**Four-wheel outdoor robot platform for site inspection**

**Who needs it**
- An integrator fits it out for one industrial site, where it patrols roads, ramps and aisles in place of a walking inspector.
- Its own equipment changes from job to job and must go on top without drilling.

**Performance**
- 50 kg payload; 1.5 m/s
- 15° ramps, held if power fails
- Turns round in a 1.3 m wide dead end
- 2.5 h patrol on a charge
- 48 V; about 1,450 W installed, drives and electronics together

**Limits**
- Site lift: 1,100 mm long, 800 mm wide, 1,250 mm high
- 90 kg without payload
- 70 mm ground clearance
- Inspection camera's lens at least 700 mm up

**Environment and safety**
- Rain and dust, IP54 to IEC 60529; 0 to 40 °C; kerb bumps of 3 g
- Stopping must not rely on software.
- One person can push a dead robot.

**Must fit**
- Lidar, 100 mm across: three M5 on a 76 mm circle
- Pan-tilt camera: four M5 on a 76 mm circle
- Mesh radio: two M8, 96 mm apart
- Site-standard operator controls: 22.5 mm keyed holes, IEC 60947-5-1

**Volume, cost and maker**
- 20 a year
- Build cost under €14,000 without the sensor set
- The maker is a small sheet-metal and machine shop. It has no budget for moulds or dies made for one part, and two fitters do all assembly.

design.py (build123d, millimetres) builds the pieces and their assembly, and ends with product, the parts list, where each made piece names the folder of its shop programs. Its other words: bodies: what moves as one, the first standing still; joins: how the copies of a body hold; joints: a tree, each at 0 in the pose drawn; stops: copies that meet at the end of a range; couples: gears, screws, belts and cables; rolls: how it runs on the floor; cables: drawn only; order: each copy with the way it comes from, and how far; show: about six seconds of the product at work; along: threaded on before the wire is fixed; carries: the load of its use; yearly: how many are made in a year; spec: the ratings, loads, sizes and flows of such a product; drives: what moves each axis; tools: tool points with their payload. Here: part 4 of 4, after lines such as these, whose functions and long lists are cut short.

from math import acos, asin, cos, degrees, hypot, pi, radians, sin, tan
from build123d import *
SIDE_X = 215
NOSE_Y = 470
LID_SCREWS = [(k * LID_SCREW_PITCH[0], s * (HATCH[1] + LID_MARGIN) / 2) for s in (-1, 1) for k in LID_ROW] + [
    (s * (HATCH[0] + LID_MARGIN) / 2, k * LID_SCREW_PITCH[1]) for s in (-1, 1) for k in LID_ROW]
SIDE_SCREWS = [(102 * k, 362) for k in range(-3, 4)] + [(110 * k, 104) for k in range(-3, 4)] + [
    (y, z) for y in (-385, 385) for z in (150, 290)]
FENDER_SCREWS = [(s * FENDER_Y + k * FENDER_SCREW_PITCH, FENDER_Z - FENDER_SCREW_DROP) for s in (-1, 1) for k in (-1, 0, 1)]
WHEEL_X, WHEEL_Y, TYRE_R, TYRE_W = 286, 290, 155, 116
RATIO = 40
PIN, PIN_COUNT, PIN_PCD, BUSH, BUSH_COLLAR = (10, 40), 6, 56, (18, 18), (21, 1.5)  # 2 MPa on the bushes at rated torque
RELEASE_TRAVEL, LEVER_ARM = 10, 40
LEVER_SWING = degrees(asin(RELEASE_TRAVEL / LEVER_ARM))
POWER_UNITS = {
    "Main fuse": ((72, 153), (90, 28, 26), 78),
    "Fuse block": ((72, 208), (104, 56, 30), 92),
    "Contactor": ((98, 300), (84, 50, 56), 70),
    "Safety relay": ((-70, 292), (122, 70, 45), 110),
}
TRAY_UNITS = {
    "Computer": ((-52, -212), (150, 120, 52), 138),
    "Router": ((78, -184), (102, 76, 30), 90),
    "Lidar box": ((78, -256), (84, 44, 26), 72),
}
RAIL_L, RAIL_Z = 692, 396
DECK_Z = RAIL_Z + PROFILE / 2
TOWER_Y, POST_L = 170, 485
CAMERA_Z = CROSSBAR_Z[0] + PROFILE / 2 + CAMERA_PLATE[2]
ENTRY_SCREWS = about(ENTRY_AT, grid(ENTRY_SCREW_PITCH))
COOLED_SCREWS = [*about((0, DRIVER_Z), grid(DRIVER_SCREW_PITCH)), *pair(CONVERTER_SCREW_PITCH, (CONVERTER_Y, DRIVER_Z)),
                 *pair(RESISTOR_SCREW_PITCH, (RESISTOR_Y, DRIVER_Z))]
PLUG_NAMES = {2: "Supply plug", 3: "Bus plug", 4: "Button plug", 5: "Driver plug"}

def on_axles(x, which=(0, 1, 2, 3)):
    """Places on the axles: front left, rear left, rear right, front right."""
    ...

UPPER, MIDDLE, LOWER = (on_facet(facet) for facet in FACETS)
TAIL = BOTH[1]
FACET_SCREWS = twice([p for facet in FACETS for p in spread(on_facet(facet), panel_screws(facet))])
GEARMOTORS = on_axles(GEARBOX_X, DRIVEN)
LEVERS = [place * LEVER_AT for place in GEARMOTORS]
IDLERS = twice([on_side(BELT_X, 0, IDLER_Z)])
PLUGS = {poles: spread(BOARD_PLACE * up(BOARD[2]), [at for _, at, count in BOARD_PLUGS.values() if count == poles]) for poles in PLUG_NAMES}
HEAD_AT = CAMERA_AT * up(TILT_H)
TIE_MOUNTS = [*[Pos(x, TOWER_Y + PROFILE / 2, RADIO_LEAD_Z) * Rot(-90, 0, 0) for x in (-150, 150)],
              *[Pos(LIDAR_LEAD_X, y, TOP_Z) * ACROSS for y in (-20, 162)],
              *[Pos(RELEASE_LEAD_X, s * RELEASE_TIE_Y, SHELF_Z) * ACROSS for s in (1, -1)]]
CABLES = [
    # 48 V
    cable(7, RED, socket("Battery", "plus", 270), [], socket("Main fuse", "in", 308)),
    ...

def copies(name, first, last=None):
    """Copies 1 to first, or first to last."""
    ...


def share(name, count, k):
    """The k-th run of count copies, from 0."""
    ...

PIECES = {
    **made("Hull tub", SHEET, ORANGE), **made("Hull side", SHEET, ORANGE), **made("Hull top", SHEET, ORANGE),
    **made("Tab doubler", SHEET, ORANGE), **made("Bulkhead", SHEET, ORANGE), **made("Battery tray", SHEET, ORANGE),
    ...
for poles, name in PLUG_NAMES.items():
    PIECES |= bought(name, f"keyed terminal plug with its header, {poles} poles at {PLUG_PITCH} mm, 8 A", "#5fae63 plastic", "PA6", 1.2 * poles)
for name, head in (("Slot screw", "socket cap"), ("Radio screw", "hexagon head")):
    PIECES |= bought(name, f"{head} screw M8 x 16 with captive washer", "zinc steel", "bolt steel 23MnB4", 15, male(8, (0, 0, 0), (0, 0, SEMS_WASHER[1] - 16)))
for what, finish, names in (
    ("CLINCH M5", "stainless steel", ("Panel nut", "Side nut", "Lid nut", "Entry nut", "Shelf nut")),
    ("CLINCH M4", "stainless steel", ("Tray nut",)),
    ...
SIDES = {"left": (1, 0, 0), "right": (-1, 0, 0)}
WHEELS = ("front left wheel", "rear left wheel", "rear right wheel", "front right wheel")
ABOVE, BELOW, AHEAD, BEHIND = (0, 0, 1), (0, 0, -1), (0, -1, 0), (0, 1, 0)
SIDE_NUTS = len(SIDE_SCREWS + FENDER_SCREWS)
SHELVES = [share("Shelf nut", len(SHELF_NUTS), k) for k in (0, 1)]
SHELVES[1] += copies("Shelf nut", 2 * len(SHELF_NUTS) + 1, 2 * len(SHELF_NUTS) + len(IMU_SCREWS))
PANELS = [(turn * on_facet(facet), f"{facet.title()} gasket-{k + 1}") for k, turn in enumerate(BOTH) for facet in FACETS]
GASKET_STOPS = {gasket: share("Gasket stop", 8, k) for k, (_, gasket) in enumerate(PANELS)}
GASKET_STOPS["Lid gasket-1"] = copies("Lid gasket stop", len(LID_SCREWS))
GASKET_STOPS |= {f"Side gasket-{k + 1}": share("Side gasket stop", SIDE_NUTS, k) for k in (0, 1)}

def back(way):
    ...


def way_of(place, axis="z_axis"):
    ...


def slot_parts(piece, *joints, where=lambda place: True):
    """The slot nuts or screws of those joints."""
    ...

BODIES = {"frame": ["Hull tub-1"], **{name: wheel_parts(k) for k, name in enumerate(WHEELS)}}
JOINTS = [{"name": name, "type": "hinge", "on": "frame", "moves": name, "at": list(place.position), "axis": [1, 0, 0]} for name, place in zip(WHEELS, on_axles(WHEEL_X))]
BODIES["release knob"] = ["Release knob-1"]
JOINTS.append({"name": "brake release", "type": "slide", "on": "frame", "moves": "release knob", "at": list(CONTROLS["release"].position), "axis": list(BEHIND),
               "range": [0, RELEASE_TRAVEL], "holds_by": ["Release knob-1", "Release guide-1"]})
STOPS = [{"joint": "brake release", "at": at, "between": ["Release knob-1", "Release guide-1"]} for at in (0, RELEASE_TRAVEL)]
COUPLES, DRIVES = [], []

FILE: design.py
for k, side in enumerate(SIDES):
    n, driven, towed = k + 1, WHEELS[2 * k], WHEELS[2 * k + 1]
    BODIES[f"{side} rotor"] = [f"Motor rotor-{n}"]
    BODIES[f"{side} idler"] = [f"Idler roller-{n}", f"Idler circlip-{n}", *share("Idler bearing outer", 2, k)]
    JOINTS += [{"name": f"{side} {part}", "type": "hinge", "on": "frame", "moves": f"{side} {part}", "at": list(place.position), "axis": [1, 0, 0]}
               for part, place in (("rotor", GEARMOTORS[k]), ("idler", IDLERS[k]))]
    BODIES[f"{side} brake lever"] = [f"Brake lever-{n}"]
    JOINTS.append({"name": f"{side} brake lever", "type": "hinge", "on": "frame", "moves": f"{side} brake lever", "at": list(LEVERS[k].position),
                   "axis": list(ABOVE), "range": [0, LEVER_SWING]})
    COUPLES += [
        {"follows": f"{side} brake lever", "drive": "brake release", "ratio": LEVER_SWING / RELEASE_TRAVEL, "cable": True},
        {"follows": f"{side} rotor", "drive": driven, "ratio": RATIO, "between": [f"Motor rotor-{n}", f"Gearbox output-{n}"], "unit": True},
        {"follows": towed, "drive": driven, "between": [f"Pulley-{2 * n}", f"Pulley-{2 * n - 1}"], "belt": f"Belt-{n}"},
        {"follows": f"{side} idler", "drive": driven, "between": [f"Idler roller-{n}", f"Pulley-{2 * n - 1}"], "belt": f"Belt-{n}", "crossed": True},  # it runs on the belt's back
    ]
    # 1.6 Nm x 40 x 0.94; the driver's current limit sets the peak, which is 2090 N in the belt. The brake holds 56 Nm.
    DRIVES.append({"joint": driven, "by": [f"Motor stator-{n}", f"Motor rotor-{n}"], "rated": 60, "peak": 85, "speed": 555, "brake": True})
BODIES |= {"camera yoke": ["Camera yoke-1"], "camera head": ["Camera head-1", "Camera lens-1", "Camera lamp glass-1"]}
JOINTS += [
    {"name": "pan", "type": "hinge", "on": "frame", "moves": "camera yoke", "at": list(HEAD_AT.position), "axis": [0, 0, 1]},  # endless, on the camera's own slip ring
    {"name": "tilt", "type": "hinge", "on": "camera yoke", "moves": "camera head", "at": list(HEAD_AT.position), "axis": [-1, 0, 0], "range": [-90, 90]},
]
DRIVES += [
    {"joint": "pan", "by": ["Camera base-1", "Camera yoke-1"], "rated": 0.5, "peak": 0.8, "speed": 100},
    {"joint": "tilt", "by": ["Camera yoke-1", "Camera head-1"], "rated": 0.4, "peak": 0.6, "speed": 60},
]

BOARD_PLUG_COPIES = [copy for poles, name in PLUG_NAMES.items() for copy in copies(name, len(PLUGS[poles]))]

# The hull is TIG welded; its outer seams are ground flush. The dowels carry the wheel loads from the side plates into it.
# Every screw in metal has medium thread locker, which also seals those that pass the hull's wall
JOINS = [["Hull tub-1", copy, "weld"] for copy in ("Hull top-1", "Battery tray-1", *copies("Hull side", 2), *copies("Bulkhead", 2))]
JOINS += [[side, copy, "weld"] for side in copies("Hull side", 2) for copy in ("Hull top-1", *copies("Bulkhead", 2))]
JOINS += [[doubler, base, "weld"] for k in (0, 1) for doubler in share("Tab doubler", 2, k) for base in (f"Hull side-{k + 1}", "Hull top-1")]
# Self-clinching nuts lock in the sheet, and the knurled inserts are melted in
JOINS += [[nut, "Hull tub-1", "press"] for nut in copies("Panel nut", len(FACET_SCREWS))]
JOINS += [[nut, "Hull top-1", "press"] for nut in copies("Lid nut", len(LID_SCREWS)) + copies("Entry nut", len(ENTRY_SCREWS))]
JOINS += [[nut, "Computer tray-1", "press"] for nut in copies("Tray nut", 2 * len(TRAY_UNITS))]
JOINS += [[nut, "Camera holder-1", "press"] for nut in copies("Holder insert", 2)]
JOINS += [[plug, "Controller board-1", "solder"] for plug in BOARD_PLUG_COPIES]
JOINS += [[stop, gasket, "press"] for gasket, stops in GASKET_STOPS.items() for stop in stops]
# Gaskets, pads, saddles, tie mounts and the receiver stick by adhesive tape
JOINS += [[gasket, "Hull tub-1", "glue"] for _, gasket in PANELS]
JOINS += [["Lid gasket-1", "Hull top-1", "glue"], ["Holder gasket-1", "Camera holder-1", "glue"], ["Camera gasket-1", "Camera holder-1", "glue"]]
JOINS += [[pad, "Battery tray-1", "glue"] for pad in copies("Battery pad", 2)]
JOINS += [[mount, base, "glue"] for mount, base in zip(copies("Tie mount", len(TIE_MOUNTS)), ["Crossbar-1"] * 2 + ["Hull top-1"] * 2 + copies("Bulkhead", 2))]
JOINS += [["GNSS receiver-1", "Crossbar-2", "glue"]]
JOINS += [["Port window-1", "Port panel-1", "glue"]]  # a closed bead of adhesive sealant
for k in (0, 1):
    n = k + 1
    JOINS += [[nut, f"Hull side-{n}", "press"] for nut in share("Side nut", SIDE_NUTS, k)]
    JOINS += [[nut, f"Bulkhead-{n}", "press"] for nut in SHELVES[k]]
    JOINS += [[clip, f"Bulkhead-{2 - k}", "clamp"] for clip in share("Edge clip", 3, k)]
    JOINS += [[saddle, f"Bulkhead-{2 - k}", "glue"] for saddle in share("Saddle", 2, k)]
    JOINS += [[f"Side gasket-{n}", f"Hull side-{n}", "glue"]]
    JOINS += [[dowel, f"Side plate-{n}", "press"] for dowel in share("Dowel", 2, k)]
    JOINS += [[part, f"Idler roller-{n}", "press"] for part in share("Idler bearing outer", 2, k)]  # with retaining compound, so that they don't creep when warm
    JOINS += [[f"Idler circlip-{n}", f"Idler roller-{n}", "snap"]]
    JOINS += [[f"Motor key-{n}", f"Gearbox output-{n}", "press"]]
    for pin_copy, bush_copy in zip(share("Coupling pin", PIN_COUNT, k), share("Coupling bush", PIN_COUNT, k)):
        JOINS += [[pin_copy, f"Pulley-{2 * n - 1}", "press"], [bush_copy, f"Coupling flange-{n}", "press"], [pin_copy, bush_copy, "press"]]
for n in range(1, 5):
    JOINS += [[f"Shaft seal-{n}", f"Bearing housing-{n}", "press"], [f"Circlip-{n}", f"Bearing housing-{n}", "snap"]]
    for i in (n, n + 4):
        JOINS += [[f"Axle bearing inner-{i}", f"Axle-{n}", "press"], [f"Axle key-{i}", f"Axle-{n}", "press"]]


def put(what, way=None, travel=30):
    step = {"put": [what] if isinstance(what, str) else list(what)}
    return step | {"from": list(way), "travel": travel} if way else step


def group(name, *steps):
    return {"group": name, "steps": list(steps)}


def axle_unit(k, out):
    n, inward = k + 1, back(out)
    outboard, inboard = ([f"Axle bearing {part}-{i}" for part in ("inner", "outer")] for i in (n + 4, n))
    return [
        group(f"axle {n}", put(f"Axle-{n}"), put(outboard, inward, 110), put(f"Inner spacer-{n}", inward, 90), put(inboard, inward, 60)),
        group(f"axle unit {n}", put(f"Bearing housing-{n}"), put(f"@axle {n}", inward, 120), put(f"Circlip-{n}", inward, 40), put(f"Shaft seal-{n}", out, 50),
              put([f"Axle key-{n}", f"Axle key-{n + 4}"], way_of(on_axles(0)[k], "x_axis"), 50)),
    ]


def drive_module(k, side, out):
    n, inward, radial = k + 1, back(out), way_of(GEARMOTORS[k], "x_axis")
    bearings = [[f"Idler bearing {part}-{i}" for part in ("inner", "outer")] for i in (2 * n, 2 * n - 1)]
    return [
        *axle_unit(2 * k, out), *axle_unit(2 * k + 1, out),
        group(f"{side} roller", put(f"Idler roller-{n}"), *[put(rings, inward, 40) for rings in bearings], put(f"Idler circlip-{n}", inward, 40)),
        group(f"{side} idler", put(f"Idler stud-{n}"), put(f"Tension screw-{n}", out), put(f"@{side} roller", inward, 40),
              put(f"Idler washer-{n}", inward), put(f"Idler screw-{n}", inward)),
        # The belt is laid round both pulleys on the bench, and the three slide on to the axles together
        group(f"{side} belt", put(share("Pulley", 2, k)), put(share("Coupling pin", PIN_COUNT, k), inward), {"put": [f"Belt-{n}"], "in_place": "wound"}),
        group(f"{side} gearmotor", put([f"{part}-{n}" for part in ("Gearbox housing", "Gearbox output", "Motor stator", "Motor rotor", "Brake", "Brake lever", "Encoder")]),
              put(f"Motor plate-{n}", out, 50), put(share("Gearbox screw", 4, k), out, 50), put(f"Motor key-{n}", radial, 70),
              put(f"Coupling flange-{n}", out, 40), put(f"Set screw-{n}", radial, 60), put(share("Coupling bush", PIN_COUNT, k), out)),
        group(f"{side} module", put(f"Side plate-{n}"), put(share("Dowel", 2, k), inward),
              put([f"@axle unit {2 * n - 1}"], out, 80), put([f"@axle unit {2 * n}"], out, 80), put(share("Housing screw", 8, k), inward, 80),
              put(f"@{side} belt", inward, 50), put(share("Pulley cap", 2, k), inward, 40), put(share("Pulley screw", 2, k), inward, 60),
              put(f"@{side} idler", inward, 120), put(f"Tension washer-{n}", out), put(f"Tension nut-{n}", out),
              put(share("Motor post", 4, k), inward, 100), put(share("Post screw", 4, k), out),
              put(f"@{side} gearmotor", inward, 60), {"put": share("Motor plate screw", 4, k), "path": [[30 * inward[0], 0, 0], [0, 0, -100]]},
              put([f"Motor driver-{n}", f"Brake resistor-{n}", ("Converter 24 V-1", "Converter 12 V-1")[k]], inward, 80),
              put(share("Driver screw", len(COOLED_SCREWS), k), inward, 60)),
        *gasket_with_stops(f"Side gasket-{n}", out), put(f"@{side} module", out, 380), put(share("Side screw", len(SIDE_SCREWS), k), out, 90),
    ]


def gasket_with_stops(gasket, way):
    return [group(gasket.lower(), put(gasket), put(GASKET_STOPS[gasket], way)), put(f"@{gasket.lower()}", way, 50)]


def on_side_of(out):
    return lambda at: at.X * out[0] > 0


NOSE_WAY, PORT_WAY, CONTROL_WAY = way_of(MIDDLE), way_of(LOWER), way_of(TAIL * UPPER)
LEFT, RIGHT = SIDES.values()
ORDER = [
    put("Hull tub-1"),
    *[{"put": share("Panel nut", 8, k), "path": [[-10 * v for v in way_of(place)], [2 * SIDE_X, 0, 0]]} for k, (place, _) in enumerate(PANELS)],
    put("Battery tray-1", ABOVE, 320),
    *[step for k, (side, out) in enumerate(SIDES.items()) for step in (
        group(f"{side} wall", put(f"Hull side-{k + 1}"), put(share("Side nut", SIDE_NUTS, k), back(out))),
        group(f"bulkhead {k + 1}", put(f"Bulkhead-{k + 1}"), put(SHELVES[k], BELOW, 160)), put(f"@bulkhead {k + 1}", out, 450))],
    put("@left wall", LEFT), put("@right wall", RIGHT),
    group("top", put("Hull top-1"), put(copies("Lid nut", len(LID_SCREWS)) + copies("Entry nut", len(ENTRY_SCREWS)), BELOW)), put("@top", ABOVE, 50),
    put(copies("Tab doubler", 4), ABOVE, 50),
    *[{"put": share("Edge clip", 3, k), "path": [[0, -14 * out[0], 0], [0, 0, 30], [0, 250 * out[0], 0], [0, 0, 150]]} for k, out in enumerate(SIDES.values())],
    *[{"put": stuck, "path": [[0, 0, 40], [100 * way[0], 0, 0]]} for stuck, way in (([*share("Saddle", 2, 0), *share("Tie mount", 2, 2)], LEFT), (share("Saddle", 2, 1), RIGHT))],
    *[step for k, (side, out) in enumerate(SIDES.items()) for step in drive_module(k, side, out)],

    group("board", put("Controller board-1"), put(BOARD_PLUG_COPIES, ABOVE)),
    group("power plate", put("Power plate-1"), put([f"{name}-1" for name in POWER_UNITS], ABOVE),
          put(copies("Power unit screw", 2 * len(POWER_UNITS)), ABOVE, 80), put(copies("Board spacer", 4), ABOVE, 80),
          put("@board", ABOVE, 70), put(copies("Board screw", 4), ABOVE, 70)),
    {"put": ["@power plate"], "path": [[0, 0, 15], [0, -150, 0], [0, 0, 160]]}, put(copies("Power plate screw", 4), ABOVE, 170),
    put("Inertial unit-1", ABOVE, 170), put(copies("Inertial unit screw", 2), ABOVE, 170), put(copies("Rubber mount", 4), ABOVE, 170),
    group("computer tray", put("Computer tray-1"), put(copies("Tray nut", 2 * len(TRAY_UNITS)), BELOW),
          put([f"{name}-1" for name in TRAY_UNITS], ABOVE), put(copies("Tray unit screw", 2 * len(TRAY_UNITS)), ABOVE, 80)),
    {"put": ["@computer tray"], "path": [[0, 0, 25], [0, 120, 0], [0, 0, 130]]}, put(copies("Tray screw", 4), ABOVE, 160),

    *[step for k, (side, out) in enumerate(SIDES.items()) for step in (
        group(f"{side} rail", put(f"Rail-{k + 1}"), put(slot_parts("Slot nut", "tab", "deck", "foot", where=on_side_of(out)), AHEAD, RAIL_L)),
        put(f"@{side} rail", out, 60), put(slot_parts("Slot screw", "tab", where=on_side_of(out)), back(out)))],
    put("Entry gasket-1", ABOVE, 50), put(["Entry frame-1", "Entry grommet-1"], ABOVE, 50), put(copies("Entry screw", len(ENTRY_SCREWS)), ABOVE, 50),

    group("camera panel", put("Camera holder-1"), put(copies("Holder insert", 2), NOSE_WAY),
          put(["Holder gasket-1", "Camera gasket-1"], NOSE_WAY, 45), put(["Depth camera-1", "Depth camera glass-1"], NOSE_WAY, 45),
          put(copies("Depth camera screw", 2), back(NOSE_WAY)), put("Camera panel-1", NOSE_WAY), put(copies("Holder screw", 2), NOSE_WAY)),
    group("port panel", put("Port panel-1"), put("Port window-1", back(PORT_WAY))),
    group("control panel", put("Control panel-1"), put(copies("Control seal", 4), CONTROL_WAY), put("Control seal-5", back(CONTROL_WAY)),
          put(["Stop button-1", "Power button-1", "Reset button-1", "Charge socket-1"], CONTROL_WAY, 50),
          put(copies("Control nut", 4), back(CONTROL_WAY), 50), put("Isolator switch-1", back(CONTROL_WAY), 50), put("Control nut-5", CONTROL_WAY, 50)),
    group("vent panel", put("Vent panel-1"), put(["Vent-1", "Control seal-6"], BEHIND), put(["Release guide-1", "Release knob-1"], BEHIND, 50),
          put(["Vent nut-1", "Control nut-6"], AHEAD, 50)),
    *[step for k, ((place, gasket), panel) in enumerate(zip(PANELS, ("Upper panel-1", "@camera panel", "@port panel", "@control panel", "@vent panel", "Lower panel-1")))
      for step in (*gasket_with_stops(gasket, way_of(place)), put(panel, way_of(place), 60), put(share("Panel screw", 8, k), way_of(place)))],

    put(copies("Battery pad", 2), ABOVE, 330), put("Battery-1", ABOVE, 330), put("Battery clamp-1", ABOVE, 190), put(copies("Clamp screw", 4), ABOVE, 190),
    *gasket_with_stops("Lid gasket-1", ABOVE), put("Lid-1", ABOVE, 50), put(copies("Lid screw", len(LID_SCREWS)), ABOVE, 50),

    *[step for k, out in enumerate(SIDES.values()) for step in (
        put([f"Fender-{k + 1}", f"Mirrored fender-{k + 1}"], out, 100), put(share("Fender screw", len(FENDER_SCREWS), k), out, 130),
        put(share("Hub", 2, k), out, 80), put(share("Hub washer", 2, k), out, 50), put(share("Hub screw", 2, k), out, 70),
        *[put([f"Rim-{n}", f"Tyre-{n}", f"Valve-{n}"], out, 130) for n in (2 * k + 1, 2 * k + 2)], put(share("Wheel bolt", 8, k), out, 80))],

    group("deck", put("Deck plate-1"), put(["Lidar-1", "Lidar dome-1"], ABOVE), put(copies("Lidar screw", 3), BELOW)),
    put("@deck", ABOVE), put(slot_parts("Slot screw", "deck"), ABOVE),
    *[group(f"{side} post", put(f"Post-{k + 1}"), put(slot_parts("Slot nut", "post", "gusset", "radio", where=on_side_of(out)), ABOVE, POST_L + 20))
      for k, (side, out) in enumerate(SIDES.items())],
    group("lower bar", put("Crossbar-1"), put(slot_parts("Slot nut", "bar", "camera", where=lambda at: at.Z < CAMERA_Z), LEFT, 2 * SIDE_X + 20)),
    group("upper bar", put("Crossbar-2"), put([*copies("Disc nut", 2), *slot_parts("Slot nut", "bar", where=lambda at: at.Z > CAMERA_Z)], LEFT, 2 * SIDE_X + 20)),
    group("tower", put("@right post"), put("@lower bar", LEFT), put("@upper bar", LEFT), put("@left post", LEFT),
          put(copies("Corner plate", 4), AHEAD), put(slot_parts("Slot screw", "post", "bar"), AHEAD),
          *[step for k, out in enumerate(SIDES.values()) for step in (
              put(f"Gusset-{k + 1}", out), put(slot_parts("Slot screw", "gusset", where=on_side_of(out)), out))],
          put("Camera plate-1", AHEAD, 80), put(slot_parts("Slot screw", "camera"), ABOVE),
          put(["Camera base-1", "Camera yoke-1", "Camera head-1", "Camera lens-1", "Camera lamp glass-1"], AHEAD, 140), put(copies("Camera screw", 4), BELOW),
          put(["Camera plug-1", "Camera plug boot-1"], LEFT, 15)),
    put("@tower", ABOVE, 60), *[put(slot_parts("Slot screw", "foot", where=on_side_of(out)), out) for out in SIDES.values()],
    group("radio", put("Radio-1"), put("Radio bracket-1", RIGHT), put(copies("Radio screw", 2), RIGHT),
          put(copies("Radio antenna", 3), ABOVE), put("Radio plug-1", BELOW)),
    put("@radio", BEHIND, 80), put(slot_parts("Slot screw", "radio"), RIGHT),
    group("satellite antenna", put("Ground disc-1"), put("GNSS antenna-1", ABOVE), put(copies("Antenna screw", 2), BELOW)),
    put("@satellite antenna", ABOVE), put(copies("Disc screw", 2), ABOVE), put(["GNSS receiver-1", "Stub antenna-1"], ABOVE),
    put(share("Tie mount", 2, 0), BEHIND), put(share("Tie mount", 2, 1), ABOVE),
]

product = {
    "name": "Four-wheel outdoor inspection robot",
    "yearly": 20,
    "pieces": PIECES,
    "bodies": BODIES,
    "joins": JOINS,
    "joints": JOINTS,
    "stops": STOPS,
    "couples": COUPLES,
    "drives": DRIVES,
    # It also turns, by running its sides at different speeds
    "rolls": {"along": list(AHEAD), "wheels": [[name, f"Tyre-{k + 1}"] for k, name in enumerate(WHEELS)]},
    "tools": [{"on": "Rail-1", "at": [0, 0, DECK_Z], "payload_kg": 50}],  # the payload spans both rails
    "carries": [{"on": copies("Rail", 2), "newtons": 490}],
    "cables": CABLES,
    "order": ORDER,
    "show": [
        {"move": {"roll": 900}, "seconds": 1.5},
        {"move": {"pan": 100, "tilt": 45}, "seconds": 1.2},
        {"move": {"pan": -100, "tilt": -20}, "seconds": 2},
        {"move": {"roll": 0, "pan": 0, "tilt": 0}, "seconds": 1.5},
    ],
    "spec": {
        "size": [2 * WHEEL_X + TYRE_W, 2 * NOSE_Y, None],
        "grams": 68000,
        "volts": 48, "watts": 1450, "ip": 54,
    },
}
